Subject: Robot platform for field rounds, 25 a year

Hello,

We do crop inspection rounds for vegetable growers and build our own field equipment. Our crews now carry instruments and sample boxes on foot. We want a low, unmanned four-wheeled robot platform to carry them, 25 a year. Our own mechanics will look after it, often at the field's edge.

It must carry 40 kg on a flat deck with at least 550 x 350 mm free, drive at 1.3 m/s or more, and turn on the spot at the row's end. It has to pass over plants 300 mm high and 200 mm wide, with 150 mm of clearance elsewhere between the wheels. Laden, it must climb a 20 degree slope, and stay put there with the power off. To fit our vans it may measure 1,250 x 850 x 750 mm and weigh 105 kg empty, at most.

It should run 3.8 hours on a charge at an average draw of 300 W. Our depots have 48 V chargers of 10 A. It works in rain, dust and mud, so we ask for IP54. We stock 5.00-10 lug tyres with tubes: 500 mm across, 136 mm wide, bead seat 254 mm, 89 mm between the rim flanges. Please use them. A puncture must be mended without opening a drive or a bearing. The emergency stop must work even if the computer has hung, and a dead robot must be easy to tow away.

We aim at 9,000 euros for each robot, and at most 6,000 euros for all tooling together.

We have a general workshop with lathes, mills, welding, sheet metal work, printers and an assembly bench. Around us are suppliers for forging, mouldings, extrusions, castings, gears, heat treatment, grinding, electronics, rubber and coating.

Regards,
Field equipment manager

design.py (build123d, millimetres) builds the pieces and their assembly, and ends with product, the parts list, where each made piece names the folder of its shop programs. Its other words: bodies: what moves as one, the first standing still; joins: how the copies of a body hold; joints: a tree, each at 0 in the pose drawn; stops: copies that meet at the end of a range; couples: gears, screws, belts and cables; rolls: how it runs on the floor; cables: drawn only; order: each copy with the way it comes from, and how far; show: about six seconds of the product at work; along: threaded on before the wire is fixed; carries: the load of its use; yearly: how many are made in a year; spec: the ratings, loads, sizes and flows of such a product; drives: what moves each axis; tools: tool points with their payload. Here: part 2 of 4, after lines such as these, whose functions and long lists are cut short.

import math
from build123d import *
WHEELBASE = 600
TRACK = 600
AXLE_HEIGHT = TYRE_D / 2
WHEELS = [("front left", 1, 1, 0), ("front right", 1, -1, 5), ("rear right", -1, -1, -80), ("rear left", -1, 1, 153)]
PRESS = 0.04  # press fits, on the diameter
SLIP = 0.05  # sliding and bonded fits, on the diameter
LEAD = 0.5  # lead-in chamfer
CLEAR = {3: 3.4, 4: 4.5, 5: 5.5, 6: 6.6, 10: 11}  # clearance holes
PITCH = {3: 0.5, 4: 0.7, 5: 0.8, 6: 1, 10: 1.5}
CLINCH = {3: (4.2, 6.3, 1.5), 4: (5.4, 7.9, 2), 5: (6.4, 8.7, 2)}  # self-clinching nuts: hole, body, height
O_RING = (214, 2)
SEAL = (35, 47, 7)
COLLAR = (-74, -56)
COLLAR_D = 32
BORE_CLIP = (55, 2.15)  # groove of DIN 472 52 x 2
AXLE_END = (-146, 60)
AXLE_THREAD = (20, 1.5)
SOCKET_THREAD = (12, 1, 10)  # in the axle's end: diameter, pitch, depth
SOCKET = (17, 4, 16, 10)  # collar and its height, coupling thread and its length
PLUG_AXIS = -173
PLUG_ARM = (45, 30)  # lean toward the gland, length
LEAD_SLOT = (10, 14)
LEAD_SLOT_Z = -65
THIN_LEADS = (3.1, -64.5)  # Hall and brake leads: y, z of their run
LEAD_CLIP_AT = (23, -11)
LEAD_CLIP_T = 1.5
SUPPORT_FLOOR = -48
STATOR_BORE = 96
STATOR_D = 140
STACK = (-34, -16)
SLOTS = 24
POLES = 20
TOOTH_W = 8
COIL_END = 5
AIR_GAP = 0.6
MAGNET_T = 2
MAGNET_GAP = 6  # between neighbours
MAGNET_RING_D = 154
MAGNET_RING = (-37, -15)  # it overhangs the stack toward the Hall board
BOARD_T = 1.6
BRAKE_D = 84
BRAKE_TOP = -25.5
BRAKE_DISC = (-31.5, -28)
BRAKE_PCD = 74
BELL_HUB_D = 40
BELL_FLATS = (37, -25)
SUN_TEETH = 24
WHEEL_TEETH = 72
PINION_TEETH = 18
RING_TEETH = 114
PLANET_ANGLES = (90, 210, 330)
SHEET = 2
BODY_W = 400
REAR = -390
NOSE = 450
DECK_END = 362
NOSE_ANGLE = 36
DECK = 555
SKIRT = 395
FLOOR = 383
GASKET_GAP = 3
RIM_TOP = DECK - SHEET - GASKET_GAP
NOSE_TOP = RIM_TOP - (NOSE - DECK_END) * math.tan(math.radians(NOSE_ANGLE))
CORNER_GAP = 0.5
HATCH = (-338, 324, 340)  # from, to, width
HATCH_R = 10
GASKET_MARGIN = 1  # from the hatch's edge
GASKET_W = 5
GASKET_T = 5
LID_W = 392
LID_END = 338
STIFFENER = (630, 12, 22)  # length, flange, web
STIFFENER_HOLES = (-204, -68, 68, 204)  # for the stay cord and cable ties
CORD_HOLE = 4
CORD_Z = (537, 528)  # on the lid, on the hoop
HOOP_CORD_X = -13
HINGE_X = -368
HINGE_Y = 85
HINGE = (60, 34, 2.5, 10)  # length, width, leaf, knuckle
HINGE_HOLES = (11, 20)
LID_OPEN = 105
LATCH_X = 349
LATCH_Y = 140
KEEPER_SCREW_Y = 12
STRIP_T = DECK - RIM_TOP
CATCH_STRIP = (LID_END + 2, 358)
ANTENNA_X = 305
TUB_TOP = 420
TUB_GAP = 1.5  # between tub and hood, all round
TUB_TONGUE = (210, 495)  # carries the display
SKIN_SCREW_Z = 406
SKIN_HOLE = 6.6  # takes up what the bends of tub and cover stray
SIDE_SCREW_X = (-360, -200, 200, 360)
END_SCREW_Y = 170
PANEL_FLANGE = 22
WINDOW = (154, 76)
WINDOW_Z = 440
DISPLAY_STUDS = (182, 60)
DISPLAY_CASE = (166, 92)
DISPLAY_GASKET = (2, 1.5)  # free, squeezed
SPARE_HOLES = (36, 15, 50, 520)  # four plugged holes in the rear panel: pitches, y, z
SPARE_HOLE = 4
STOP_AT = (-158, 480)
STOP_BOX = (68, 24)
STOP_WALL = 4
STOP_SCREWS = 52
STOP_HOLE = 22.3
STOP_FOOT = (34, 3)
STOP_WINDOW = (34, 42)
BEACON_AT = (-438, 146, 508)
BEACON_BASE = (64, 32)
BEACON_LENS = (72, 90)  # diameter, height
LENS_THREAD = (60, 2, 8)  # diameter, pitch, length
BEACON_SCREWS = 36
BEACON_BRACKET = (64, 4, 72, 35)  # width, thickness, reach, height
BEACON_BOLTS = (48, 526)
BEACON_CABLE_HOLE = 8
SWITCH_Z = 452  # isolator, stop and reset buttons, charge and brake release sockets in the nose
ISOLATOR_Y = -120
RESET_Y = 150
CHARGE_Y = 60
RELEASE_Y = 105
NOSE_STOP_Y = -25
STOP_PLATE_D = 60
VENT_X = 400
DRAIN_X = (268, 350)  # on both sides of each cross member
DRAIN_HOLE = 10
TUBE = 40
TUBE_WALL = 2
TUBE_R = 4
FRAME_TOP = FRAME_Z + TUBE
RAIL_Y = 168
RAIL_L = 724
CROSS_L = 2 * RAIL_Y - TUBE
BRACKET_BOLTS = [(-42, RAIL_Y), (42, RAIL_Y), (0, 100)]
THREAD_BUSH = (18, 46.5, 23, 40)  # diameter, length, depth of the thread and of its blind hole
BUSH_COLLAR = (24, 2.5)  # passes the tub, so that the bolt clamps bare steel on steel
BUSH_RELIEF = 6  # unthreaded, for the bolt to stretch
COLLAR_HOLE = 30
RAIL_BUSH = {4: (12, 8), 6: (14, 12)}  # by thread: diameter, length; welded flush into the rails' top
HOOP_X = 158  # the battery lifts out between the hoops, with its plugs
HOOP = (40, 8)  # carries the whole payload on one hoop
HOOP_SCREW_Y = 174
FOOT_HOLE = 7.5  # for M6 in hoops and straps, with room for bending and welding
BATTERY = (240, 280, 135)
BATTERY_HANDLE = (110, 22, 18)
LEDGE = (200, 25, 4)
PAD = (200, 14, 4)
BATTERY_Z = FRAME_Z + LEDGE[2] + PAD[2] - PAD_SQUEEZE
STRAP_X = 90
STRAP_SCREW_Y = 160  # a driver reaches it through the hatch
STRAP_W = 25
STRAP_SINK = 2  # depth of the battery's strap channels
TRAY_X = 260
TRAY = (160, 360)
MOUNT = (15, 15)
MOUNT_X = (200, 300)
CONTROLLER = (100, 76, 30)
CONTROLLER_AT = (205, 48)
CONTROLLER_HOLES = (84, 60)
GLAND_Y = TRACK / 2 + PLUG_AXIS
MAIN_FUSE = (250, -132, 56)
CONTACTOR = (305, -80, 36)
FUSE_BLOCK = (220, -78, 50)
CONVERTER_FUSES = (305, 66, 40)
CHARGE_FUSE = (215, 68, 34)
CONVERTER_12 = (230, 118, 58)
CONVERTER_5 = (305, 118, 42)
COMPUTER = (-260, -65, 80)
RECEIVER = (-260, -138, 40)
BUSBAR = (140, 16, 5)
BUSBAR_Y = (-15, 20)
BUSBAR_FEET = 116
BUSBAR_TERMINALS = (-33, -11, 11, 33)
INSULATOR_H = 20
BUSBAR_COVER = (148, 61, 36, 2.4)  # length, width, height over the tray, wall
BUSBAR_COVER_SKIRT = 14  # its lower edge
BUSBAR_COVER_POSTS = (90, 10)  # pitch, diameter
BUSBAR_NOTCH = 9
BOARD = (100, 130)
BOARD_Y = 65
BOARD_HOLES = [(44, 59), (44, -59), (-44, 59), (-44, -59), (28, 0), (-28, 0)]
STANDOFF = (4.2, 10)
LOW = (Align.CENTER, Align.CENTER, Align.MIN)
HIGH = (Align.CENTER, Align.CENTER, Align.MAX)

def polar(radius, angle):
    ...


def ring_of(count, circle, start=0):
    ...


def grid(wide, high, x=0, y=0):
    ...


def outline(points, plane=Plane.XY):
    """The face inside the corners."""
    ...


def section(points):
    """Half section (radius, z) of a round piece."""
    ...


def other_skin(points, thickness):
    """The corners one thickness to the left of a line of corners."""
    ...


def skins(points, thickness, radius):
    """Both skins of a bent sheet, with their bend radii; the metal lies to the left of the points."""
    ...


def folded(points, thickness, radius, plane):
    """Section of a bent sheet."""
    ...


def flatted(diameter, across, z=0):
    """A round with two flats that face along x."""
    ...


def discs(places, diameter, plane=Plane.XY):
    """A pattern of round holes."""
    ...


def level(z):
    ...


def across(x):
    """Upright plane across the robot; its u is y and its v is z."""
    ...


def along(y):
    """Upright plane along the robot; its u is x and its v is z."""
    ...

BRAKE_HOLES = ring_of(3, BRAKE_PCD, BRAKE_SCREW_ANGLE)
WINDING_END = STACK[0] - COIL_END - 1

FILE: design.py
def make_windings():
    start, stack = STATOR_BORE / 2 + 6, STACK[1] - STACK[0]
    with BuildPart() as coil:
        with BuildSketch(across(start)):
            with Locations((0, sum(STACK) / 2)):
                RectangleRounded(13.4, stack + 2 * COIL_END, 5)
                Rectangle(TOOTH_W, stack, mode=Mode.SUBTRACT)
        extrude(amount=12.5)
    with BuildPart() as windings:
        revolve(section([(start + 0.3, WINDING_END), (start + 4, WINDING_END), (start + 4, WINDING_END + 2.2), (start + 0.3, WINDING_END + 2.2)]), Axis.Z)  # the phases' links
        with PolarLocations(0, SLOTS):
            add(coil.part)
    return windings.part


def make_magnet_ring():
    face = STATOR_D / 2 + AIR_GAP
    iron = face + MAGNET_T - 0.1
    with BuildPart() as ring:
        with BuildSketch(level(MAGNET_RING[0])):
            Circle(face + MAGNET_T)
            with PolarLocations(face + 1, POLES):
                Rectangle(6, MAGNET_GAP, mode=Mode.SUBTRACT)
            Circle(face, mode=Mode.SUBTRACT)
        extrude(amount=MAGNET_RING[1] - MAGNET_RING[0])
        revolve(section([(iron, MAGNET_RING[0]), (MAGNET_RING_D / 2, MAGNET_RING[0]), (MAGNET_RING_D / 2, MAGNET_RING[1], -LEAD), (iron, MAGNET_RING[1])]), Axis.Z)
    return ring.part


def make_brake_body():
    bore, out = BELL_HUB_D / 2 + 2, BRAKE_D / 2
    armature = BRAKE_DISC[0] - 3
    with BuildPart() as brake:
        for low, high in ((SUPPORT_FLOOR, armature - 0.2), (armature, BRAKE_DISC[0]), (BRAKE_DISC[1], BRAKE_TOP)):  # magnet, armature plate, counter plate
            revolve(section([(bore, low, -LEAD), (out, low, -LEAD), (out, high), (bore, high)]), Axis.Z)
        extrude(discs(BRAKE_HOLES, 7, level(SUPPORT_FLOOR)), BRAKE_TOP - SUPPORT_FLOOR)
        extrude(discs(BRAKE_HOLES, CLEAR[4], level(SUPPORT_FLOOR)), BRAKE_TOP - SUPPORT_FLOOR, mode=Mode.SUBTRACT)
    return brake.part


def make_brake_disc():
    low, thickness = BRAKE_DISC[0] + 0.1, BRAKE_DISC[1] - BRAKE_DISC[0] - 0.2
    with BuildPart() as disc:
        extrude(discs([(0, 0)], BRAKE_PCD - 8, level(low)), thickness)
        extrude(flatted(BELL_HUB_D + 0.2, BELL_FLATS[0] + 0.2, low).rotate(Axis.Z, 90), thickness, mode=Mode.SUBTRACT)
        chamfer(disc.faces().sort_by(Axis.Z)[-1].inner_wires()[0].edges(), LEAD)
    return disc.part


def race(size):
    """Outside radius of a ball bearing's inner ring."""
    return (size[0] + 0.32 * (size[1] - size[0])) / 2


def ball_track(size, play=0):
    """The room that a bearing's balls run in."""
    with BuildPart(mode=Mode.PRIVATE) as track:
        with Locations((0, 0, size[2] / 2)):
            Torus((size[0] + size[1]) / 4, 0.145 * (size[1] - size[0]) + play)
    return track.part


def make_inner_ring(size):
    bore, wide, raceway = size[0] / 2, size[2], ball_track(size, SLIP)
    with BuildPart() as ring:
        revolve(section([(bore, 0, -0.4), (race(size), 0), (race(size), wide), (bore, wide, -0.4)]), Axis.Z)
        add(raceway, mode=Mode.SUBTRACT)
    return ring.part


def make_outer_ring(size):
    """With its seals, and the balls as one ring."""
    lip, out, wide, balls = race(size) + 0.25, size[1] / 2, size[2], ball_track(size)
    shield = out - 0.13 * (size[1] - size[0])
    with BuildPart() as ring:
        revolve(section([(lip, 0.3), (shield, 0.3), (shield, 0), (out, 0, -0.4), (out, wide, -0.4), (shield, wide), (shield, wide - 0.3), (lip, wide - 0.3)]), Axis.Z)
        add(balls)
    return ring.part


def make_sleeve(bore, outside, length):
    with BuildPart() as sleeve:
        revolve(section([(bore / 2, 0, -0.3), (outside / 2, 0, -0.3), (outside / 2, length, -0.3), (bore / 2, length, -0.3)]), Axis.Z)
    return sleeve.part


def make_shaft_seal():
    r, room, wide = SEAL[0] / 2, (SEAL[1] - SEAL[0]) / 2, SEAL[2]
    case = [(0.93, 0), (1, 0.1), (1, 0.9), (0.93, 1), (0.76, 1), (0.72, 0.95), (0.72, 0.28)]
    lips = [(0.3, 0.28), (0.25, 0.42), (0.4, 0.6), (0.36, 0.88), (0.23, 0.95), (0, 0.72), (0.205, 0.28), (0, 0.1), (0, 0.04), (0.22, 0)]
    with BuildPart() as seal:
        revolve(section([(r + a * room, b * wide) for a, b in case] + [(r + a * wide, b * wide) for a, b in lips]), Axis.Z)
    return seal.part


def make_o_ring():
    with BuildPart() as ring:
        Torus(sum(O_RING) / 2, O_RING[1] / 2)
    return ring.part


def make_shaft_circlip(groove, thickness, back, lug):
    inner = groove / 2
    with BuildPart() as ring:
        with BuildSketch():
            with Locations((0, 0.2 * back)):
                Circle(inner + 0.8 * back)
            with Locations((0, -0.6 * inner)):
                Rectangle(2.9 * lug, inner + lug, align=(Align.CENTER, Align.MAX))
            Circle(inner + lug, mode=Mode.INTERSECT)
            Circle(inner, mode=Mode.SUBTRACT)
            Rectangle(0.9 * lug, inner + 2 * lug, align=(Align.CENTER, Align.MAX), mode=Mode.SUBTRACT)
            with Locations(*[(side * 0.95 * lug, -math.sqrt((inner + lug / 2) ** 2 - (0.95 * lug) ** 2)) for side in (1, -1)]):
                Circle(0.22 * lug, mode=Mode.SUBTRACT)  # for the pliers
        extrude(amount=thickness)
    return ring.part


def make_bore_circlip():
    outer, back, lug = BORE_CLIP[0] / 2, 4.7, 6.7
    with BuildPart() as ring:
        with BuildSketch():
            Circle(outer)
            with Locations((0, -0.2 * back)):
                Circle(outer - 0.8 * back, mode=Mode.SUBTRACT)
            with Locations((0, lug + 1 - outer)):
                Rectangle(19, 2 * lug, align=(Align.CENTER, Align.MAX))
            Circle(outer, mode=Mode.INTERSECT)
            Rectangle(7.6, 2 * outer, align=(Align.CENTER, Align.MAX), mode=Mode.SUBTRACT)
            with Locations((6.6, 4.5 - outer), (-6.6, 4.5 - outer)):
                Circle(1.25, mode=Mode.SUBTRACT)
        extrude(amount=2)
    return ring.part


def make_key(size):
    with BuildPart() as key:
        with BuildSketch():
            SlotOverall(size[1], size[0])
        extrude(amount=size[0])
        chamfer(key.edges().filter_by(Plane.XY), 0.2)
    return key.part


MOTOR_CABLE_D = 9


def make_grommet(cable, hole, length):
    """A sleeve that is pushed into a hole along +z, up to its flange."""
    bore, seat = cable / 2, hole / 2 + 0.1
    with BuildPart() as grommet:
        revolve(section([(bore, -3), (seat, -3), (seat + 1.5, -1.5), (seat + 1.5, 0), (seat, 0), (seat, length, -LEAD), (bore, length)]), Axis.Z)
    return grommet.part


def make_slot_grommet():
    """Lines the axle's lead slot; its flange lies on the collar."""
    wide, long = LEAD_SLOT
    with BuildPart() as grommet:
        for grow, reach, mode in ((0.2, -8, Mode.ADD), (3, 1.5, Mode.ADD), (-1.6, -8, Mode.SUBTRACT), (-1.6, 1.5, Mode.SUBTRACT)):
            with BuildSketch(across(COLLAR_D / 2)):
                with Locations((0, LEAD_SLOT_Z)):
                    SlotOverall(long + grow, wide + grow, rotation=90)
            extrude(amount=reach, mode=mode)
    return grommet.part


def make_lead_clip():
    """Holds the three leads to the stator support, clear of the turning cover."""
    (x, y), back = LEAD_CLIP_AT, COLLAR[1]
    half, top = THIN_LEADS[0] + 1.3, THIN_LEADS[1] - 1.3
    with BuildPart() as clip:
        extrude(outline([(y - 4, back), (half + 1, back, 3), (half + 1, top - 1, 3), (-half - 1, top - 1, 3), (-half - 1, back - LEAD_CLIP_T, 1), (y - 4, back - LEAD_CLIP_T)], across(x)), 3, both=True)
        extrude(outline([(half, back - 3, 2), (half, top, 2), (-half, top, 2), (-half, back - 3, 2)], across(x)), 3, both=True, mode=Mode.SUBTRACT)
        extrude(discs([LEAD_CLIP_AT], 3.2, level(back)), -LEAD_CLIP_T, mode=Mode.SUBTRACT)
    return clip.part


SOCKET_END = AXLE_END[0] - SOCKET[1] - SOCKET[3]
SOCKET_TAIL = AXLE_END[0] + SOCKET_THREAD[2] - 2
PLUG_MOUTH = AXLE_END[0] - SOCKET[1] - 2


def make_axle_socket():
    """Passes bracket, torque plate and axle nut. Its sealed insert carries the hub's leads, and is clipped in once the shell is screwed home."""
    collar, high, coupling, _ = SOCKET
    face, tail = AXLE_END[0], SOCKET_THREAD[0] / 2
    with BuildPart() as socket:
        revolve(section([(0, SOCKET_END), (coupling / 2, SOCKET_END, -LEAD), (coupling / 2, face - high), (collar / 2, face - high), (collar / 2, face), (tail, face),
                         (tail, SOCKET_TAIL, -LEAD), (0, SOCKET_TAIL)]), Axis.Z)
    return socket.part


def make_motor_plug():
    """Moulded on the motor cable; its arm looks along +x."""
    coupling, nut_end = SOCKET[2] / 2, SOCKET_END - 5
    with BuildPart() as plug:
        revolve(section([(0, SOCKET_END), (coupling, SOCKET_END), (coupling, PLUG_MOUTH), (coupling + 2.5, PLUG_MOUTH, -LEAD), (coupling + 2.5, nut_end, -LEAD), (coupling, nut_end),
                         (coupling, PLUG_AXIS - coupling, 4), (0, PLUG_AXIS - coupling)]), Axis.Z)
        extrude(discs([(0, PLUG_AXIS)], MOTOR_CABLE_D + 4, Plane.YZ), PLUG_ARM[1])
    return plug.part


# ---------------------------------------------------------------- frame
def tube_section(plane):
    with BuildSketch(plane, mode=Mode.PRIVATE) as shape:
        RectangleRounded(TUBE, TUBE, TUBE_R)
        RectangleRounded(TUBE - 2 * TUBE_WALL, TUBE - 2 * TUBE_WALL, TUBE_R - TUBE_WALL, mode=Mode.SUBTRACT)
    return shape.sketch


RAIL_BUSHES = [(end * WHEELBASE / 2 + x, 0) for end in (1, -1) for x, _ in BRACKET_BOLTS[:2]]
RAIL_TOP_BUSHES = {6: [(end * x, y - RAIL_Y) for end in (1, -1) for x, y in ((HOOP_X, HOOP_SCREW_Y), (STRAP_X, STRAP_SCREW_Y))], 4: [(end * x, 0) for end in (1, -1) for x in MOUNT_X]}
CROSS_BUSHES = [(side * BRACKET_BOLTS[2][1], 0) for side in (1, -1)]
CROSS_VENT = 5


def make_side_rail():
    with BuildPart() as rail:
        extrude(tube_section(Plane.YZ), RAIL_L / 2, both=True)
        extrude(discs(RAIL_BUSHES, THREAD_BUSH[0]), TUBE, both=True, mode=Mode.SUBTRACT)
        for size, places in RAIL_TOP_BUSHES.items():
            extrude(discs(places, RAIL_BUSH[size][0]), TUBE, mode=Mode.SUBTRACT)
    return rail.part


def make_cross_member():
    with BuildPart() as member:
        extrude(tube_section(Plane.YZ), CROSS_L / 2, both=True)
        extrude(discs(CROSS_BUSHES, THREAD_BUSH[0]), TUBE, both=True, mode=Mode.SUBTRACT)
        extrude(discs([(0, 0)], CROSS_VENT), TUBE, mode=Mode.SUBTRACT)
    return member.part


def make_tube_plug():
    with BuildPart() as plug:
        with BuildSketch():
            RectangleRounded(TUBE, TUBE, TUBE_R)
        extrude(amount=3)
        with BuildSketch():
            RectangleRounded(TUBE - 2 * TUBE_WALL, TUBE - 2 * TUBE_WALL, TUBE_R)
            RectangleRounded(TUBE - 4 * TUBE_WALL, TUBE - 4 * TUBE_WALL, TUBE_R - TUBE_WALL, mode=Mode.SUBTRACT)
        extrude(amount=-10)
    return plug.part


THREAD_BUSH_R = THREAD_BUSH[0] / 2 - 0.1


def make_thread_bush():
    (_, length, thread, hole), (collar, high) = THREAD_BUSH, BUSH_COLLAR
    relief, core = CLEAR[10] / 2, (10 - PITCH[10]) / 2
    with BuildPart() as bush:
        revolve(section([(relief, 0), (collar / 2, 0), (collar / 2, high), (THREAD_BUSH_R, high), (THREAD_BUSH_R, length, -LEAD), (0, length),
                         (0, hole + core * math.tan(math.radians(20))), (core, hole), (core, thread), (5, thread), (5, BUSH_RELIEF), (relief, BUSH_RELIEF)]), Axis.Z)
    return bush.part


def make_rail_bush(size):
    """The chamfer at its top takes the weld, which is dressed flush."""
    diameter, length = RAIL_BUSH[size]
    with BuildPart() as bush:
        revolve(section([(size / 2, 0), (diameter / 2 - 0.1, 0, -TUBE_WALL), (diameter / 2 - 0.1, -length), (size / 2, -length)]), Axis.Z)
    return bush.part


def make_battery_ledge():
    with BuildPart() as ledge:
        with BuildSketch():
            RectangleRounded(*LEDGE[:2], 3)
        extrude(amount=LEDGE[2])
    return ledge.part


def hat(foot, wall, top):
    """Underside of a strip that stands on both rails and bridges them."""
    return [(-foot, FRAME_TOP), (-wall, FRAME_TOP), (-wall, top), (wall, top), (wall, FRAME_TOP), (foot, FRAME_TOP)]


def make_deck_hoop():
    wide, thickness = HOOP
    with BuildPart() as hoop:
        extrude(folded(hat(RAIL_Y + TUBE / 2, RAIL_Y - TUBE / 2, DECK - SHEET - thickness), thickness, 1.5 * thickness, Plane.YZ), wide / 2, both=True)
        extrude(discs([(0, HOOP_SCREW_Y), (0, -HOOP_SCREW_Y)], FOOT_HOLE, level(FRAME_TOP)), thickness, mode=Mode.SUBTRACT)
        extrude(discs([(HOOP_CORD_X, CORD_Z[1])], CORD_HOLE, Plane.XZ), HALF, both=True, mode=Mode.SUBTRACT)
    return hoop.part


def make_battery_strap():
    with BuildPart() as strap:
        extrude(folded(hat(STRAP_SCREW_Y + 9, BATTERY[1] / 2 - STRAP_SINK, BATTERY_Z + BATTERY[2] - STRAP_SINK), SHEET, SHEET, Plane.YZ), STRAP_W / 2, both=True)
        extrude(discs([(0, STRAP_SCREW_Y), (0, -STRAP_SCREW_Y)], FOOT_HOLE, level(FRAME_TOP)), SHEET, mode=Mode.SUBTRACT)
    return strap.part


def make_battery_pad():
    """Closed-cell EPDM foam, drawn free; the straps squeeze it by a quarter."""
    with BuildPart() as pad:
        with BuildSketch():
            RectangleRounded(*PAD[:2], 3)
        extrude(amount=PAD[2])
    return pad.part


# ---------------------------------------------------------------- body
HALF = BODY_W / 2
INSIDE = HALF - SHEET
TUB_HALF, TUB_BACK, TUB_FRONT = INSIDE - TUB_GAP, REAR + SHEET + TUB_GAP, NOSE - SHEET - TUB_GAP  # the tub's outside
BEND_OUT = 2 * SHEET  # outside radius of the body's bends
CORNER_RELIEF = BEND_OUT + 1
BRACKET_BOLT_AT = [(end * WHEELBASE / 2 + x, side * y) for _, end, side, _ in WHEELS for x, y in BRACKET_BOLTS]
HOOP_SCREW_AT, STRAP_SCREW_AT = grid(2 * HOOP_X, 2 * HOOP_SCREW_Y), grid(2 * STRAP_X, 2 * STRAP_SCREW_Y)
CONTROLLER_PLACES = [(end * CONTROLLER_AT[0], side * CONTROLLER_AT[1]) for _, end, side, _ in WHEELS]
CONTROLLER_SCREW_AT = [hole for place in CONTROLLER_PLACES for hole in grid(*CONTROLLER_HOLES, *place)]
GLAND_AT = [(end * CONTROLLER_AT[0], side * GLAND_Y) for _, end, side, _ in WHEELS]
DRAIN_AT = [(end * x, 0) for end in (1, -1) for x in DRAIN_X]
SIDE_HOLES = [(x, SKIN_SCREW_Z) for x in SIDE_SCREW_X]
END_HOLES = [(side * END_SCREW_Y, SKIN_SCREW_Z) for side in (1, -1)]
DISPLAY_HOLES = grid(*DISPLAY_STUDS, 0, WINDOW_Z)
FIXED_LEAF_AT, MOVING_LEAF_AT = ([(HINGE_X + way * HINGE_HOLES[0], side * HINGE_Y + y) for side in (1, -1) for y in (HINGE_HOLES[1], -HINGE_HOLES[1])] for way in (-1, 1))
LATCH_BOSSES = [(-29, 0), (-42, 0)]
LATCH_SCREW_AT = [(LATCH_X + x, side * LATCH_Y) for side in (1, -1) for x, _ in LATCH_BOSSES]
CATCH_SCREW_AT = [(LATCH_X, side * LATCH_Y + y) for side in (1, -1) for y in (KEEPER_SCREW_Y, -KEEPER_SCREW_Y)]
STOP_SCREW_AT = grid(STOP_SCREWS, STOP_SCREWS, *STOP_AT)
BEACON_BOLT_AT = [(BEACON_AT[1] + side * BEACON_BOLTS[0] / 2, BEACON_BOLTS[1]) for side in (1, -1)]
BEACON_SCREW_AT = [(BEACON_AT[0], BEACON_AT[1] + side * BEACON_SCREWS / 2) for side in (1, -1)]
BEACON_CABLE_AT = [(BEACON_AT[1], BEACON_BOLTS[1])]


def window(x):
    with BuildSketch(across(x), mode=Mode.PRIVATE) as shape:
        with Locations((0, WINDOW_Z)):
            RectangleRounded(*WINDOW, 2)
    return shape.sketch


def make_tub():
    """The dark floor pan."""
    back, front, half, relief = TUB_BACK, TUB_FRONT, TUB_HALF, CORNER_RELIEF
    with BuildPart() as tub:
        extrude(folded([(-half, TUB_TOP), (-half, FLOOR), (half, FLOOR), (half, TUB_TOP)], SHEET, SHEET, across(back + relief)), front - back - 2 * relief)
        extrude(folded([(back, TUB_TONGUE[1]), (back, FLOOR), (front, FLOOR), (front, TUB_TOP)], SHEET, SHEET, Plane.XZ), half - relief, both=True)
        with Locations(*[(back, side * (TUB_TONGUE[0] + HALF) / 2, TUB_TOP) for side in (1, -1)]):
            Box(3 * SHEET, HALF, 100, align=LOW, mode=Mode.SUBTRACT)
        extrude(window(back), SHEET, mode=Mode.SUBTRACT)
        extrude(discs(DISPLAY_HOLES, 3, across(back)), SHEET, mode=Mode.SUBTRACT)
        extrude(discs(END_HOLES, CLINCH[5][0], across(back)), front - back, mode=Mode.SUBTRACT)
        extrude(discs(SIDE_HOLES, CLINCH[5][0], Plane.XZ), HALF, both=True, mode=Mode.SUBTRACT)
        for places, diameter in ((BRACKET_BOLT_AT, COLLAR_HOLE), (CONTROLLER_SCREW_AT, CLEAR[4]), (GLAND_AT, 16.2), ([(VENT_X, 0)], 12.2), (DRAIN_AT, DRAIN_HOLE)):
            extrude(discs(places, diameter, level(FLOOR)), SHEET, mode=Mode.SUBTRACT)
    return tub.part


def make_corner_seal():
    """The bead of sealant in one of the tub's corners."""
    high = TUB_TOP - FLOOR
    with BuildPart() as seal:
        extrude(outline([(0, 0, 2), (CORNER_RELIEF, 0), (CORNER_RELIEF, CORNER_RELIEF), (0, CORNER_RELIEF)]), high)
        extrude(outline([(SHEET, SHEET), (14, SHEET), (SHEET, 14)], level(BEND_OUT)), high - BEND_OUT)
    return seal.part


def make_bush_seal():
    """The sealant round a thread bush's collar."""
    with BuildPart() as seal:
        Cylinder(COLLAR_HOLE / 2, SHEET, align=LOW)
        Cylinder(BUSH_COLLAR[0] / 2, SHEET, align=LOW, mode=Mode.SUBTRACT)
    return seal.part


def make_cover():
    """The white skin: hatch rim, both sides and the sloped nose from one blank."""
    fold_end = DECK_END - BEND_OUT
    cheek_top = RIM_TOP - BEND_OUT
    cheek = [(fold_end, SKIRT), (NOSE, SKIRT), (NOSE, NOSE_TOP, BEND_OUT), (DECK_END + BEND_OUT / math.tan(math.radians(NOSE_ANGLE)), cheek_top), (fold_end, cheek_top)]
    with BuildPart() as cover:
        extrude(folded([(HALF, SKIRT), (HALF, RIM_TOP), (-HALF, RIM_TOP), (-HALF, SKIRT)], SHEET, SHEET, across(REAR)), fold_end - REAR)
        for y in (HALF, -INSIDE):
            extrude(outline(cheek, along(y)), SHEET)
        with Locations((fold_end + 1, 0, RIM_TOP)):  # the neck between the corner reliefs
            Box(2, BODY_W - 2 * BEND_OUT - 2, SHEET, align=HIGH)
        extrude(folded([(NOSE, SKIRT), (NOSE, NOSE_TOP), (DECK_END, RIM_TOP), (fold_end + 2, RIM_TOP)], SHEET, SHEET, Plane.XZ), INSIDE - CORNER_GAP, both=True)
        with BuildSketch(level(RIM_TOP)):
            with Locations((sum(HATCH[:2]) / 2, 0)):
                RectangleRounded(HATCH[1] - HATCH[0], HATCH[2], HATCH_R)
        extrude(amount=-SHEET, mode=Mode.SUBTRACT)
        extrude(discs(FIXED_LEAF_AT, CLEAR[4], level(RIM_TOP)), -SHEET, mode=Mode.SUBTRACT)
        extrude(discs(CATCH_SCREW_AT, CLINCH[3][0], level(RIM_TOP)), -SHEET, mode=Mode.SUBTRACT)
        extrude(discs(SIDE_HOLES, SKIN_HOLE, Plane.XZ), HALF, both=True, mode=Mode.SUBTRACT)
        for places, diameter in ((END_HOLES, SKIN_HOLE), ([(ISOLATOR_Y, SWITCH_Z), (NOSE_STOP_Y, SWITCH_Z)], STOP_HOLE), ([(RESET_Y, SWITCH_Z), (RELEASE_Y, SWITCH_Z)], 16.2), ([(CHARGE_Y, SWITCH_Z)], 20.2)):
            extrude(discs(places, diameter, across(NOSE)), -SHEET, mode=Mode.SUBTRACT)
    return cover.part


def make_rear_panel():
    edge, top = INSIDE - CORNER_GAP, RIM_TOP - SHEET
    wing = (TUB_TOP + 5, top - BEND_OUT - 1)
    with BuildPart() as panel:
        extrude(folded([(REAR + PANEL_FLANGE, top), (REAR, top), (REAR, SKIRT)], SHEET, SHEET, Plane.XZ), edge - BEND_OUT - 1, both=True)
        extrude(folded([(REAR + PANEL_FLANGE, edge), (REAR, edge), (REAR, -edge), (REAR + PANEL_FLANGE, -edge)], SHEET, SHEET, level(wing[0])), wing[1] - wing[0])
        with Locations((REAR + SHEET / 2, 0, SKIRT)):  # full width below the side flanges
            Box(SHEET, 2 * edge, wing[0] - SHEET - SKIRT, align=LOW)
        extrude(window(REAR), SHEET, mode=Mode.SUBTRACT)
        with BuildSketch(across(REAR)):
            with Locations(STOP_AT):
                RectangleRounded(*STOP_WINDOW, 3)
        extrude(amount=SHEET, mode=Mode.SUBTRACT)
        for places, diameter in ((END_HOLES, SKIN_HOLE), (STOP_SCREW_AT, 3.8), (BEACON_BOLT_AT, CLINCH[5][0]), (BEACON_CABLE_AT, BEACON_CABLE_HOLE), (grid(*SPARE_HOLES), SPARE_HOLE)):
            extrude(discs(places, diameter, across(REAR)), SHEET, mode=Mode.SUBTRACT)
        extrude(discs(FIXED_LEAF_AT, CLINCH[4][0], level(top)), -SHEET, mode=Mode.SUBTRACT)
    return panel.part


SEAM_FOOT = TUB_TOP + 1  # below it the skin laps over the tub
SEAM_BEAD = 7


def make_nose_seal(side):
    """Sealant behind the seam between the nose and one cheek, and in the relief at its top."""
    line = [(NOSE, SEAM_FOOT), (NOSE, NOSE_TOP), (DECK_END, RIM_TOP), (DECK_END - BEND_OUT, RIM_TOP)]
    cover = make_cover()
    with BuildPart() as seal:
        extrude(outline(skins(line, SHEET, SHEET)[0] + other_skin(line, SEAM_BEAD)[::-1], along(side * (HALF - SEAM_BEAD / 2))), SEAM_BEAD / 2, both=True)
        extrude(outline([(HALF, FLOOR), (HALF, RIM_TOP, BEND_OUT), (-HALF, RIM_TOP, BEND_OUT), (-HALF, FLOOR)], across(0)), NOSE, mode=Mode.INTERSECT)
        add(cover, mode=Mode.SUBTRACT)
    return seal.part


def make_rear_seal():
    """Sealant in the seam between rear panel and cover, and in the panel's corner reliefs."""
    top, panel = RIM_TOP - SHEET, make_rear_panel()
    with BuildPart() as seal:
        extrude(outline([(INSIDE, SEAM_FOOT), (INSIDE, top, SHEET), (-INSIDE, top, SHEET), (-INSIDE, SEAM_FOOT), (SEAM_BEAD - INSIDE, SEAM_FOOT), (SEAM_BEAD - INSIDE, top - SEAM_BEAD),
                         (INSIDE - SEAM_BEAD, top - SEAM_BEAD), (INSIDE - SEAM_BEAD, SEAM_FOOT)], across(REAR)), SEAM_BEAD)
        add(panel, mode=Mode.SUBTRACT)
    return seal.part


def make_skirt_seal():
    """Sealant that fills the lap of hood and tub, and the gap round the display's window."""
    tongue, top = TUB_TONGUE
    with BuildPart() as seal:
        with BuildSketch(level(SKIRT)):
            with Locations(((NOSE + REAR) / 2, 0)):
                Rectangle(NOSE - REAR - 2 * SHEET, 2 * INSIDE)
                RectangleRounded(TUB_FRONT - TUB_BACK, 2 * TUB_HALF, 2, mode=Mode.SUBTRACT)
        extrude(amount=SEAM_FOOT - SKIRT)
        with Locations((TUB_BACK - TUB_GAP / 2, 0, SKIRT)):
            Box(TUB_GAP, tongue, top - SKIRT, align=LOW)
        extrude(window(TUB_BACK), -TUB_GAP, mode=Mode.SUBTRACT)
        extrude(discs(END_HOLES, 5, across(REAR)), NOSE - REAR, mode=Mode.SUBTRACT)
        extrude(discs(SIDE_HOLES, 5, Plane.XZ), HALF, both=True, mode=Mode.SUBTRACT)
    return seal.part


def make_display_gasket():
    """Closed-cell EPDM foam, drawn free; the display's feet let it be squeezed by a quarter."""
    with BuildPart() as gasket:
        with BuildSketch():
            RectangleRounded(*DISPLAY_CASE, 2)
            RectangleRounded(*WINDOW, 2, mode=Mode.SUBTRACT)
        extrude(amount=DISPLAY_GASKET[0])
    return gasket.part


def deck_plate(start, end, radius):
    return outline([(start, -LID_W / 2, radius), (end, -LID_W / 2, radius), (end, LID_W / 2, radius), (start, LID_W / 2, radius)], level(DECK))


def make_lid():
    with BuildPart() as lid:
        extrude(deck_plate(HINGE_X + 1, LID_END, 3), -SHEET)
        for places, diameter in ((MOVING_LEAF_AT, CLINCH[4][0]), (LATCH_SCREW_AT, CLEAR[3]), ([(ANTENNA_X, 0)], 12.2)):
            extrude(discs(places, diameter, level(DECK)), -SHEET, mode=Mode.SUBTRACT)
    return lid.part


def make_lid_stiffener():
    """Keeps the lid flat; its flange's top lies on z = 0 and its web's outside on y = 0."""
    long, flange, web = STIFFENER
    with BuildPart() as stiffener:
        extrude(folded([(0, -web), (0, 0), (-flange, 0)], SHEET, SHEET, Plane.YZ), long / 2, both=True)
        extrude(discs([(x, CORD_Z[0] - DECK + SHEET) for x in STIFFENER_HOLES], CORD_HOLE, Plane.XZ), SHEET, mode=Mode.SUBTRACT)
    return stiffener.part


def make_hinge_strip():
    with BuildPart() as strip:
        extrude(deck_plate(REAR, HINGE_X - 0.5, 2), -STRIP_T)
        extrude(discs(FIXED_LEAF_AT, CLEAR[4], level(DECK)), -STRIP_T, mode=Mode.SUBTRACT)
    return strip.part


def make_catch_strip():
    with BuildPart() as strip:
        extrude(deck_plate(*CATCH_STRIP, 2), -STRIP_T)
        extrude(discs(CATCH_SCREW_AT, CLEAR[3], level(DECK)), -STRIP_T, mode=Mode.SUBTRACT)
    return strip.part


def make_gasket():
    """Extra-soft closed-cell EPDM foam (ASTM D1056 2A0, 7 kPa) under the lid, close beside its stiffeners; drawn free."""
    with BuildPart() as gasket:
        with BuildSketch(level(DECK - SHEET)):
            with Locations((sum(HATCH[:2]) / 2, 0)):
                for out, mode in ((GASKET_MARGIN + GASKET_W, Mode.ADD), (GASKET_MARGIN, Mode.SUBTRACT)):
                    RectangleRounded(HATCH[1] - HATCH[0] + 2 * out, HATCH[2] + 2 * out, HATCH_R + out, mode=mode)
        extrude(amount=-GASKET_T)
    return gasket.part


def make_beacon_bracket():
    wide, thickness, reach, high = BEACON_BRACKET
    under = BEACON_AT[2] - thickness
    with BuildPart() as bracket:
        extrude(folded([(REAR - reach, under), (REAR, under), (REAR, under + high)], thickness, thickness, along(BEACON_AT[1])), wide / 2, both=True)
        fillet(bracket.edges().filter_by(Axis.Z).group_by(Axis.X)[0], wide / 2 - 4)
        extrude(discs(BEACON_SCREW_AT, CLEAR[4], level(under)), thickness, mode=Mode.SUBTRACT)
        extrude(discs(BEACON_BOLT_AT, CLEAR[5], across(REAR)), -thickness, mode=Mode.SUBTRACT)
        extrude(discs(BEACON_CABLE_AT, BEACON_CABLE_HOLE, across(REAR)), -thickness, mode=Mode.SUBTRACT)
    return bracket.part


def make_stop_housing():
    wide, high = STOP_BOX
    posts = grid(STOP_SCREWS, STOP_SCREWS)
    with BuildPart() as housing:
        with BuildSketch():
            RectangleRounded(wide, wide, 8)
        extrude(amount=high)
        chamfer(housing.edges().group_by(Axis.Z)[-1], 2)
        with BuildSketch():
            RectangleRounded(wide - 2 * STOP_WALL, wide - 2 * STOP_WALL, 5)
            with GridLocations(STOP_SCREWS + 5, STOP_SCREWS + 5, 2, 2):  # corner posts for the screws
                RectangleRounded(14, 14, 4, mode=Mode.SUBTRACT)
        extrude(amount=high - STOP_WALL, mode=Mode.SUBTRACT)
        extrude(discs(posts, 2.8), 14, mode=Mode.SUBTRACT)
        Cylinder(STOP_HOLE / 2, high, align=LOW, mode=Mode.SUBTRACT)
    return housing.part


def make_stop_plate():
    """The yellow ground of the nose's stop button; with the sheet it is as thick as the stop housing's wall."""
    with BuildPart() as plate:
        with BuildSketch():
            Circle(STOP_PLATE_D / 2)
            Circle(STOP_HOLE / 2, mode=Mode.SUBTRACT)
        extrude(amount=SHEET - STOP_WALL)
    return plate.part


# ---------------------------------------------------------------- trays and boards
def unit_holes(*units):
    return [(x + end * pitch / 2, y) for x, y, pitch in units for end in (1, -1)]


POWER_SCREW_AT = unit_holes(MAIN_FUSE, CONTACTOR, FUSE_BLOCK, CONVERTER_FUSES, CHARGE_FUSE, CONVERTER_12, CONVERTER_5)
LOGIC_SCREW_AT = unit_holes(COMPUTER, RECEIVER)
INSULATOR_AT = unit_holes(*[(TRAY_X, y, BUSBAR_FEET) for y in BUSBAR_Y])
TERMINAL_AT = [(TRAY_X + x, y) for y in BUSBAR_Y for x in BUSBAR_TERMINALS]
BUSBAR_MIDDLE = sum(BUSBAR_Y) / 2
BUSBAR_COVER_AT = unit_holes((TRAY_X, BUSBAR_MIDDLE, BUSBAR_COVER_POSTS[0]))
STANDOFF_AT = [(x - TRAY_X, y + BOARD_Y) for x, y in BOARD_HOLES]
MOUNT_AT = [(end * x, side * RAIL_Y) for end in (1, -1) for x in MOUNT_X for side in (1, -1)]


def tray(end, holes):
    with BuildPart() as plate:
        with BuildSketch():
            with Locations((end * TRAY_X, 0)):
                RectangleRounded(*TRAY, 6)
        extrude(amount=SHEET)
        for places, diameter in [([at for at in MOUNT_AT if at[0] * end > 0], CLEAR[4]), *holes]:
            extrude(discs(places, diameter), SHEET, mode=Mode.SUBTRACT)
    return plate.part


def make_power_tray():
    return tray(1, [(POWER_SCREW_AT, CLEAR[4]), (INSULATOR_AT, CLEAR[5]), (BUSBAR_COVER_AT, CLINCH[4][0])])


def make_logic_tray():
    return tray(-1, [(LOGIC_SCREW_AT, CLEAR[4]), (STANDOFF_AT, STANDOFF[0])])

BUSBAR_TAPS = [(x, 0) for x in BUSBAR_TERMINALS]


def make_busbar():
    with BuildPart() as bar:
        with BuildSketch():
            RectangleRounded(BUSBAR[0], BUSBAR[1], 3)
        extrude(amount=BUSBAR[2])
        extrude(discs(unit_holes((0, 0, BUSBAR_FEET)), CLEAR[5]), BUSBAR[2], mode=Mode.SUBTRACT)
        extrude(discs(BUSBAR_TAPS, 5), BUSBAR[2], mode=Mode.SUBTRACT)
    return bar.part


def make_busbar_cover():
    """Covers both bars, with a wall between them; the leads leave through notches in its sides."""
    long, wide, high, wall = BUSBAR_COVER
    posts = unit_holes((0, 0, BUSBAR_COVER_POSTS[0]))
    with BuildPart() as cover:
        with BuildSketch(level(BUSBAR_COVER_SKIRT)):
            RectangleRounded(long, wide, 4)
        extrude(amount=high - BUSBAR_COVER_SKIRT)
        with BuildSketch(level(BUSBAR_COVER_SKIRT)):
            RectangleRounded(long - 2 * wall, wide - 2 * wall, 4 - wall)
            with Locations(*BUSBAR_TAPS):
                Rectangle(BUSBAR_NOTCH, wide)
            Rectangle(long, wall, mode=Mode.SUBTRACT)
        extrude(amount=high - wall - BUSBAR_COVER_SKIRT, mode=Mode.SUBTRACT)
        extrude(discs(posts, BUSBAR_COVER_POSTS[1]), high)
        extrude(discs(posts, CLEAR[4]), high, mode=Mode.SUBTRACT)
    return cover.part


BOARD_CORNER = 3


def make_safety_board():
    with BuildPart() as board:
        with BuildSketch():
            RectangleRounded(*BOARD, BOARD_CORNER)
        extrude(amount=BOARD_T)
        extrude(discs(BOARD_HOLES, 3.2), BOARD_T, mode=Mode.SUBTRACT)
    return board.part


# ---------------------------------------------------------------- standard fasteners
def hexagon(flats, z=0):
    return outline(ring_of(6, flats / math.cos(math.pi / 6)), level(z))


def shank(d, length):
    return [(0, -length), (d / 2, -length, -0.12 * d), (d / 2, 0)]


def make_cap_screw(d, length):
    head, key = {3: (5.5, 2.5), 4: (7, 3), 5: (8.5, 4), 6: (10, 5)}[d]
    with BuildPart() as screw:
        revolve(section([*shank(d, length), (head / 2, 0), (head / 2, d, -0.1 * d), (0, d)]), Axis.Z)
        extrude(hexagon(key, d), -0.55 * d, mode=Mode.SUBTRACT)
    return screw.part


BUTTON_HEAD = {3: (5.7, 1.65, 2), 4: (7.6, 2.2, 2.5), 5: (9.5, 2.75, 3), 6: (10.5, 3.3, 4)}


def make_button_screw(d, length):
    head, high, key = BUTTON_HEAD[d]
    with BuildPart() as screw:
        revolve(section([*shank(d, length), (head / 2, 0), (head / 2, 0.2 * high), (0.33 * head, high, 0.3 * head), (0, high)]), Axis.Z)
        extrude(hexagon(key, high), -0.65 * high, mode=Mode.SUBTRACT)
    return screw.part


def make_countersunk_screw(d, length):
    head = 2.24 * d
    with BuildPart() as screw:
        revolve(section([*shank(d, length)[:2], (d / 2, (d - head) / 2), (head / 2, 0), (0, 0)]), Axis.Z)
        extrude(hexagon(BUTTON_HEAD[d][2]), -0.45 * d, mode=Mode.SUBTRACT)
    return screw.part


FLANGE_BOLT = (10, 25, 15, 9.2, 22.3)  # DIN 6921: thread, length, flats, head, flange


def make_flange_bolt():
    d, length, flats, high, flange = FLANGE_BOLT
    with BuildPart() as bolt:
        extrude(hexagon(flats), high)
        revolve(section([*shank(d, length), (flange / 2, 0), (flange / 2, 1.5), (flats / 2 - 0.5, 3.3), (0, 3.3)]), Axis.Z)
    return bolt.part


def make_spring_pin(d, length):
    """ISO 8752, as driven into a drilled hole; free, it is 0.3 to 0.8 over size."""
    out, bore = d / 2 + PRESS, 0.3 * d
    with BuildPart() as pin:
        revolve(section([(bore, 0), (out, 0, -0.1 * d), (out, length, -0.1 * d), (bore, length)]), Axis.Z)
        with Locations((0, d / 2, 0)):
            Box(0.1 * d, d, length, align=LOW, mode=Mode.SUBTRACT)
    return pin.part


def make_tapping_screw():
    with BuildPart() as screw:
        revolve(section([(0, -13), (0.35, -13), (1.75, -10.2), (1.75, 0), (3.3, 0), (3.3, 2.6, 1.2), (0, 2.6)]), Axis.Z)
        with Locations((0, 0, 2.6)):
            for turn in (0, 90):
                Box(3.6, 0.8, 3, rotation=(0, 0, turn), mode=Mode.SUBTRACT)
    return screw.part


def make_nut(d, flats, high):
    with BuildPart() as nut:
        extrude(hexagon(flats), high)
        bevel = min(0.1 * flats, 0.4 * high)
        revolve(section([(d / 2, 0), (0.6 * flats, 0, -bevel), (0.6 * flats, high, -bevel), (d / 2, high)]), Axis.Z, mode=Mode.INTERSECT)
    return nut.part


def make_axle_nut():
    bore, steel, high = AXLE_THREAD[0] / 2, 18, 24
    body = make_nut(AXLE_THREAD[0], 30, steel)
    with BuildPart() as nut:
        add(body)
        revolve(section([(bore, steel), (14.1, steel), (14.1, high, 2.1), (bore, high)]), Axis.Z)  # with the nylon ring
    return nut.part


def make_clinch_nut(d):
    hole, body, high = CLINCH[d]
    with BuildPart() as nut:
        revolve(section([(d / 2, -0.9), (hole / 2, -0.9), (hole / 2, 0), (body / 2, 0), (body / 2, high), (d / 2, high)]), Axis.Z)
    return nut.part


def make_stud():
    with BuildPart() as stud:
        revolve(section([(0, 0), (1.5, 0), (1.5, 10, -0.36), (0, 10)]), Axis.Z)
    return stud.part


def make_standoff():
    with BuildPart() as standoff:
        Cylinder(STANDOFF[0] / 2, STANDOFF[1], align=LOW)
        Cylinder(1.5, STANDOFF[1], align=LOW, mode=Mode.SUBTRACT)
    return standoff.part


# ---------------------------------------------------------------- bought fittings
def make_gland():
    with BuildPart() as gland:
        revolve(section([(0, -8), (8, -8, -0.8), (8, 0), (7.6, 0), (7.6, 5.5), (10.6, 5.5), (10.6, 25, 3), (0, 25)]), Axis.Z)
        extrude(hexagon(19), 3.5)
        Cylinder(MOTOR_CABLE_D / 2 + 0.2, 60, mode=Mode.SUBTRACT)
    return gland.part


def make_vent():
    with BuildPart() as vent:
        revolve(section([(0, -9), (6, -9, -0.8), (6, 0), (8, 0), (8, 8, 2), (0, 8)]), Axis.Z)
        extrude(hexagon(17), 3)
        with Locations((0, 0, 4)):
            Cylinder(3, 13, align=HIGH, mode=Mode.SUBTRACT)
    return vent.part


def make_drain():
    """A duckbill: its sleeve ends flush with the floor, and its lips are shut."""
    sleeve = DRAIN_HOLE / 2 - SLIP
    with BuildPart() as drain:
        revolve(section([(0, -SHEET), (sleeve, -SHEET), (sleeve, 0), (8, 0), (8, 1.5), (sleeve, 1.5), (sleeve, 13), (0, 13)]), Axis.Z)
        for side in (1, -1):
            extrude(outline([(side * 0.8, 13), (side * 6, 4), (side * 6, 13)], Plane.XZ), 6, both=True, mode=Mode.SUBTRACT)
        extrude(discs([(0, 0)], 7, level(-SHEET)), 8, mode=Mode.SUBTRACT)
    return drain.part


def make_blanking_plug():
    stem = SPARE_HOLE / 2 + 0.1
    with BuildPart() as plug:
        revolve(section([(0, -4), (stem, -4, -LEAD), (stem, 0), (3.2, 0), (3.2, 1, 0.6), (0, 1)]), Axis.Z)
    return plug.part


def make_rubber_mount():
    diameter, high = MOUNT
    with BuildPart() as mount:
        revolve(section([*shank(4, 10), (diameter / 2, 0), (diameter / 2, 1.5), (diameter / 2 - 1, high / 2), (diameter / 2, high - 1.5), (diameter / 2, high), (2, high), (2, high - 5), (0, high - 5)]), Axis.Z)
    return mount.part


def make_insulator():
    with BuildPart() as insulator:
        extrude(hexagon(17), INSULATOR_H)
        for z, depth in ((0, 8), (INSULATOR_H, -8)):
            extrude(discs([(0, 0)], 5, level(z)), depth, mode=Mode.SUBTRACT)
    return insulator.part


def make_cable_clip():
    """Its back lies on y = 0 and the cables run along x."""
    with BuildPart() as clip:
        extrude(folded([(20, 22), (0, 22), (0, -22), (36, -22), (36, 22), (24, 22)], 1.5, 2, Plane.YZ), 10, both=True)
    return clip.part


def hinge_leaf(way, knuckles):
    length, wide, thickness, knuckle = HINGE
    with BuildPart() as leaf:
        extrude(outline([(way * (knuckle / 2 + 0.2), -length / 2), (way * wide / 2, -length / 2, 3), (way * wide / 2, length / 2, 3), (way * (knuckle / 2 + 0.2), length / 2)]), thickness)
        for y, long in knuckles:
            extrude(discs([(0, knuckle / 2)], knuckle, along(y)), long / 2, both=True)
            with Locations((way * (knuckle / 4 + 1), y, 0)):
                Box(knuckle / 2, long, thickness, align=LOW)
        extrude(discs([(way * HINGE_HOLES[0], side * HINGE_HOLES[1]) for side in (1, -1)], CLEAR[4]), thickness, mode=Mode.SUBTRACT)
    return leaf.part


def make_fixed_leaf():
    length, _, thickness, knuckle = HINGE
    with BuildPart() as leaf:
        add(hinge_leaf(-1, [(0, length / 3)]))
        extrude(discs([(0, knuckle / 2)], knuckle / 2, Plane.XZ), length / 2, both=True)  # the friction pin
        with Locations(Location((0, 0, knuckle / 2), (0, -LID_OPEN, 0))):  # the lug that stops the open lid
            with Locations((knuckle / 2 - 0.5, 0, thickness - knuckle / 2)):
                Box(knuckle - 1, length / 3, 3.5, align=LOW)
    return leaf.part


def make_moving_leaf():
    length, _, _, knuckle = HINGE
    with BuildPart() as leaf:
        add(hinge_leaf(1, [(side * (length / 3 + 0.05), length / 3 - 0.1) for side in (1, -1)]))
        extrude(discs([(0, knuckle / 2)], knuckle / 2 + 0.02, Plane.XZ), length, both=True, mode=Mode.SUBTRACT)
    return leaf.part


LATCH_PIVOT = 10
LATCH_OPEN = 100
LATCH_BOSS_H = 6.5
LATCH_THREAD = 5.5  # blind, so that no rain runs down the screws
KEEPER_BAR = (2.5, 4.5)  # diameter, height


def make_latch_base():
    front = LID_END - LATCH_X - 1
    with BuildPart() as base:
        extrude(outline([(-47, -4.85, 3), (front, -4.85), (front, 4.85), (-47, 4.85, 3)]), 1)
        for y in (4.85, -3.85):  # two ears reach over the keeper and carry the lever's rivet
            extrude(outline([(-24, 0), (front, 0), (-4, LATCH_PIVOT - 2.8), (2.8, LATCH_PIVOT - 2.8, 2.7), (2.8, LATCH_PIVOT + 2.8, 2.7), (front, LATCH_PIVOT + 2.8)], along(y)), 1)
        extrude(discs([(0, LATCH_PIVOT)], 2.5, Plane.XZ), 6.7, both=True)
        extrude(discs(LATCH_BOSSES, 6), LATCH_BOSS_H)
        extrude(discs(LATCH_BOSSES, 3), LATCH_THREAD, mode=Mode.SUBTRACT)
    return base.part


def claw(radius, angle):
    """A point of the latch's claw; the angle counts from straight under the pivot toward the claw's tip."""
    x, z = polar(radius, angle - 90)
    return x, z + LATCH_PIVOT


def make_latch_lever():
    top, grip = LATCH_PIVOT + 4, LATCH_PIVOT - KEEPER_BAR[1] + KEEPER_BAR[0] / 2
    back, tip, dwell, heel = LATCH_PIVOT - 0.3, 62, 10, -11
    mouth = grip + GASKET_T - GASKET_GAP + 0.2
    with BuildPart() as lever:
        with BuildSketch(along(6), along(-5)):  # each flange ends in a claw: its ramp draws the lid down, its dwell holds it
            with BuildLine():
                Polyline(claw(grip, heel), (claw(grip, heel)[0], top), (-38, top), (-38, top - 2), (-13, LATCH_PIVOT - 3), claw(back, -tip))
                ThreePointArc(claw(back, -tip), claw(back, 0), claw(back, tip))
                Line(claw(back, tip), claw(mouth, tip))
                ThreePointArc(claw(mouth, tip), claw(0.6 * grip + 0.4 * mouth, (tip + dwell) / 2), claw(grip, dwell))
                ThreePointArc(claw(grip, dwell), claw(grip, 0), claw(grip, heel))
            make_face()
            with Locations((0, LATCH_PIVOT)):
                Circle(4)
        extrude(amount=1)
        extrude(outline([(-1, top), (-43, top), (-49, top + 2), (-49, top + 1), (-43, top - 1), (-1, top - 1)], Plane.XZ), 6, both=True)
        extrude(discs([(0, LATCH_PIVOT)], 2.6, Plane.XZ), 7, both=True, mode=Mode.SUBTRACT)
    return lever.part


def make_latch_keeper():
    bar, high = KEEPER_BAR
    with BuildPart() as keeper:
        with BuildSketch():
            RectangleRounded(14, 2 * KEEPER_SCREW_Y + 8, 3)
            Rectangle(14, 14, mode=Mode.SUBTRACT)  # open under the claws
        extrude(amount=1)
        for y in (8, -7):
            extrude(outline([(-4, 0), (4, 0), (2.5, high + 2.5, 2), (-2.5, high + 2.5, 2)], along(y)), 1)
        extrude(discs([(0, high)], bar, Plane.XZ), 8, both=True)
        extrude(discs([(0, KEEPER_SCREW_Y), (0, -KEEPER_SCREW_Y)], 3.2), 1, mode=Mode.SUBTRACT)
    return keeper.part


# ---------------------------------------------------------------- bought electric parts
STOP_TRAVEL = 5
STOP_DEEP = 47


def make_stop_body():
    with BuildPart() as body:
        revolve(section([(0, -13), (11, -13), (11, 0), (14.75, 0), (14.75, 11, 1.2), (9.15, 11), (9.15, 10 - STOP_TRAVEL), (0, 10 - STOP_TRAVEL)]), Axis.Z)
        with BuildSketch():
            RectangleRounded(STOP_FOOT[0], STOP_FOOT[0], 2)
        extrude(amount=STOP_FOOT[1])
    return body.part


def make_stop_head():
    with BuildPart() as head:
        revolve(section([(0, 10.2), (9, 10.2), (9, 20), (20, 20, 1.5), (20, 39, 9.5), (0, 39)]), Axis.Z)
    return head.part


def make_stop_nut():
    with BuildPart() as nut:
        with BuildSketch():
            Circle(14.5)
            Circle(11, mode=Mode.SUBTRACT)
            with PolarLocations(14.5, 12):
                Circle(1.45, mode=Mode.SUBTRACT)
        extrude(amount=6)
    return nut.part


def make_stop_contacts():
    with BuildPart() as contacts:
        with Locations((0, 0, -13)):
            Box(29.5, 29.5, 6, align=HIGH)
        with Locations((5, 0, -19), (-5, 0, -19)):
            Box(9.7, 38, STOP_DEEP - 19, align=HIGH)
        extrude(discs(grid(10, 28), 6.5, level(-STOP_DEEP)), 2, mode=Mode.SUBTRACT)  # the sunk terminal screws
    return contacts.part


def make_beacon_base():
    diameter, high = BEACON_BASE
    neck = REAR - BEACON_BRACKET[1] - BEACON_AT[0]
    outlet = BEACON_BOLTS[1] - BEACON_AT[2]
    with BuildPart() as base:
        revolve(section([(0, 0), (diameter / 2 - 5, 0, 2), (diameter / 2 - 4, 10), (diameter / 2, 12), (diameter / 2, high), (LENS_THREAD[0] / 2, high),
                         (LENS_THREAD[0] / 2, high + LENS_THREAD[2], -0.8), (12, high + LENS_THREAD[2]), (12, high + 55), (0, high + 55)]), Axis.Z)  # with the LED column
        with BuildSketch(across(20)):  # the cable's spout
            with Locations((0, outlet)):
                RectangleRounded(30, 24, 4)
        extrude(amount=neck - 20)
        extrude(discs([(0, outlet)], 5, across(neck)), -10, mode=Mode.SUBTRACT)
        extrude(discs([(0, side * BEACON_SCREWS / 2) for side in (1, -1)], 4), 9, mode=Mode.SUBTRACT)
    return base.part


def make_beacon_lens():
    out, foot = BEACON_LENS[0] / 2, BEACON_BASE[1]
    top = foot + BEACON_LENS[1]
    with BuildPart() as lens:
        revolve(section([(LENS_THREAD[0] / 2, foot), (out, foot, -1), (out, foot + 12), (out - 1, foot + 13), (out - 1.5, top - 13), (out - 0.5, top - 12), (out - 0.5, top - 1, 4), (0, top),
                         (0, top - 2), (out - 3.5, top - 3), (out - 3.5, foot + LENS_THREAD[2]), (LENS_THREAD[0] / 2, foot + LENS_THREAD[2])]), Axis.Z)
        with Locations((0, 0, foot + 14)):
            with PolarLocations(out - 1, 24):  # the lens's flutes
                Box(1.6, 2, BEACON_LENS[1] - 28, align=LOW, mode=Mode.SUBTRACT)
    return lens.part


def make_antenna():
    with BuildPart() as antenna:
        revolve(section([(0, -14), (6, -14, -0.8), (6, 0), (20, 0), (23, 19, 3), (0, 21)]), Axis.Z)
    return antenna.part


DISPLAY_DEEP = 20


def make_display():
    """Its face lies on z = 0 and looks along -z; x runs across it."""
    with BuildPart() as display:
        Box(*DISPLAY_CASE, DISPLAY_DEEP - 6, align=LOW)
        Box(DISPLAY_STUDS[0] + 14, DISPLAY_STUDS[1] + 14, SHEET, align=LOW)
        Box(24, 50, DISPLAY_DEEP, align=LOW)  # the sockets' housing
        Box(WINDOW[0] - 16, WINDOW[1] - 10, 2, align=LOW, mode=Mode.SUBTRACT)
        extrude(discs(grid(*DISPLAY_STUDS), 8), -DISPLAY_GASKET[1])  # the feet
        extrude(discs(grid(*DISPLAY_STUDS), CLEAR[3]), SHEET, both=True, mode=Mode.SUBTRACT)
    return display.part


def make_screen():
    with BuildPart() as screen:
        with Locations((0, 0, 1)):
            Box(WINDOW[0] - 16, WINDOW[1] - 10, 1, align=LOW)
    return screen.part


ISOLATOR_DEEP = 48


def make_isolator():
    """The panel's outside lies on z = 0; the barrel passes it from behind."""
    with BuildPart() as isolator:
        revolve(section([(0, 10 - ISOLATOR_DEEP - SHEET), (22, 10 - ISOLATOR_DEEP - SHEET, 3), (22, -SHEET), (11, -SHEET), (11, 12, -0.8), (5.05, 12), (5.05, 3.1), (6.05, 3.1), (6.05, 0), (0, 0)]), Axis.Z)
        extrude(discs([(12, 0), (-12, 0)], 8, level(-ISOLATOR_DEEP - SHEET)), 10)
    return isolator.part


def make_isolator_spindle():
    with BuildPart() as spindle:
        revolve(section([(0, 0.05), (6, 0.05), (6, 3.05), (5, 3.05), (5, 13), (0, 13)]), Axis.Z)
        extrude(flatted(10, 6, 13), 9)
    return spindle.part


def make_isolator_knob():
    with BuildPart() as knob:
        revolve(section([(0, 13), (13, 13), (13, 18, 2), (0, 18)]), Axis.Z)
        with BuildSketch(level(13)):
            SlotOverall(42, 11, rotation=90)
        extrude(amount=16)
        extrude(flatted(10, 6, 13), 9, mode=Mode.SUBTRACT)
    return knob.part


def make_panel_part(thread, head, high, deep):
    """A round part that is screwed into a panel from outside."""
    with BuildPart() as part:
        revolve(section([(0, -deep), (thread / 2, -deep, -0.8), (thread / 2, 0), (head / 2, 0), (head / 2, high, -0.8), (head / 2 - 3, high), (head / 2 - 3, high - 0.5), (0, high - 0.5)]), Axis.Z)
    return part.part


BUSBAR_LEAD_OUT = 29  # from a bar's middle to where its heavy leads turn
BATTERY_POSTS = {"plus": -120, "minus": BUSBAR_Y[1] + BUSBAR_LEAD_OUT, "charge": CHARGE_FUSE[1]}
BATTERY_POST_Z = 500
BATTERY_POST_L = 12


def make_battery():
    long, wide, high = BATTERY
    with BuildPart() as battery:
        Box(long, wide, high, align=LOW)
        fillet(battery.edges().filter_by(Axis.Z), 8)
        with BuildSketch(Plane.YZ) as channel:
            Rectangle(wide + 10, 2 * high + 10)
            RectangleRounded(wide - 2 * STRAP_SINK, 2 * (high - STRAP_SINK), 3, mode=Mode.SUBTRACT)
        for end in (1, -1):
            extrude(channel.sketch.moved(Location((end * STRAP_X, 0, 0))), STRAP_W / 2 + 0.3, both=True, mode=Mode.SUBTRACT)
        extrude(discs([(y, BATTERY_POST_Z - BATTERY_Z) for y in BATTERY_POSTS.values()], 18, across(long / 2)), BATTERY_POST_L)  # keyed sockets with their plugs
        span, band, rise = BATTERY_HANDLE
        extrude(folded([(span / 2, high), (span / 2, high + rise), (-span / 2, high + rise), (-span / 2, high)], 3, 6, Plane.XZ), band / 2, both=True)
    return battery.part


PLUG_Z = CONTROLLER[2] + 10  # where the cables enter a controller's plugs
PLUG_X = 28
MOTOR_PLUG_W = 30
CONTROLLER_PLUGS = {"power": 22, "in": -6, "out": -24}


def make_controller():
    """Its supply and bus plugs look along +x."""
    long, wide, high = CONTROLLER
    with BuildPart() as controller:
        Box(long, wide, high, align=LOW)
        fillet(controller.edges().filter_by(Axis.Z), 4)
        with Locations(*[(x, 0, high) for x in (-44, -37, -30, -23)]):
            Box(2.5, wide - 10, 8, align=LOW)  # fins
        with Locations((0, 0, high)):
            Box(24, MOTOR_PLUG_W, 17, align=LOW)
        with Locations(*[(PLUG_X - 7, y, high) for y in CONTROLLER_PLUGS.values()]):
            Box(14, 13, 15, align=LOW)
        extrude(discs(grid(*CONTROLLER_HOLES), 4), 9, mode=Mode.SUBTRACT)
    return controller.part


# cases of the units on the trays: length, width, height, and the places of their terminals
POST = 6
CASES = {
    MAIN_FUSE: (76, 26, 20, {"in": (-25, 0), "out": (25, 0)}),
    CONTACTOR: (50, 44, 42, {"in": (-2, 12), "out": (-2, -12), "coil": (17, 0)}),
    FUSE_BLOCK: (70, 72, 22, {"plus": (25, -14), "minus": (25, 14), "front right": (-25, 9), "front left": (-25, 27), "rear right": (-25, -27), "rear left": (-25, -9)}),
    CONVERTER_FUSES: (56, 36, 20, {"in": (20, 0), "12 V": (-20, -9), "5 V": (-20, 9)}),
    CHARGE_FUSE: (50, 20, 20, {"in": (-17, 0), "out": (17, 0)}),
    CONVERTER_12: (74, 74, 30, {"plus": (-20, -28), "minus": (20, -28), "out": (0, 28)}),
    CONVERTER_5: (56, 56, 22, {"plus": (-14, -19), "minus": (14, -19), "out": (0, 19)}),
    COMPUTER: (110, 85, 32, {"supply": (44, 30), "board": (-44, 30), "display": (-44, 5), "receiver": (20, -33)}),
    RECEIVER: (60, 32, 14, {"antenna": (-22, 0), "board": (-4, 0), "computer": (20, 0)}),
}


def make_unit(unit, fins=0, fuses=0):
    long, wide, high, terminals = CASES[unit]
    with BuildPart() as case:
        Box(long, wide, high, align=LOW)
        fillet(case.edges().filter_by(Axis.Z), 4)
        with Locations((0, 0, high)):
            if fins:
                with GridLocations(0, 7, 1, fins):
                    Box(0.6 * long, 2.5, POST - 1, align=LOW)
            if fuses:
                with GridLocations(0, 16, 1, fuses):
                    Box(20, 6, POST + 2, align=LOW)
        extrude(discs(terminals.values(), 10, level(high)), POST)
        extrude(discs(unit_holes((0, 0, unit[2])), 4), 8, mode=Mode.SUBTRACT)
    return case.part


# ---------------------------------------------------------------- where the copies stand
UP, DOWN, AHEAD, BACK, LEFT, RIGHT = (0, 0, 1), (0, 0, -1), (1, 0, 0), (-1, 0, 0), (0, 1, 0), (0, -1, 0)
HERE = Location()


def copies(piece, places):
    return [place * piece for place in places]


def on(frames, *places):
    return [frame * place for frame in frames for place in places]


def facing(way, points):
    """Places whose z looks that way."""
    return [Location(Plane(point, x_dir=LEFT if way[0] else AHEAD, z_dir=way)) for point in points]


def at_z(places, z, way=UP):
    return facing(way, [(x, y, z) for x, y in places])


def at_x(places, x, way):
    return facing(way, [(x, y, z) for y, z in places])


def round_the_skin(side_y, inset, way):
    """The skin's screws or nuts: left, right, nose, rear. They look outward if way is 1."""
    sides = [place for side in (1, -1) for place in facing((0, side * way, 0), [(x, side * side_y, z) for x, z in SIDE_HOLES])]
    return sides + at_x(END_HOLES, NOSE - inset, (way, 0, 0)) + at_x(END_HOLES, REAR + inset, (-way, 0, 0))


def planet_turn(wheel, angle):
    return angle + RING_TEETH / PINION_TEETH * (wheel - angle)


def sun_turn(wheel):
    angle = PLANET_ANGLES[0]
    return angle + (180 - WHEEL_TEETH * (planet_turn(wheel, angle) - angle - 180)) / SUN_TEETH


HUBS = [Pos(end * WHEELBASE / 2, side * TRACK / 2, AXLE_HEIGHT) * Rot(0, 0, 90 + 90 * side) * Rot(90, 0, 0) for _, end, side, _ in WHEELS]
RIMS = [hub * Rot(0, 0, wheel[3]) for hub, wheel in zip(HUBS, WHEELS)]
TYRES = [rim * Rot(90 + 90 * wheel[2], 0, 0) for rim, wheel in zip(RIMS, WHEELS)]  # all chevrons point ahead
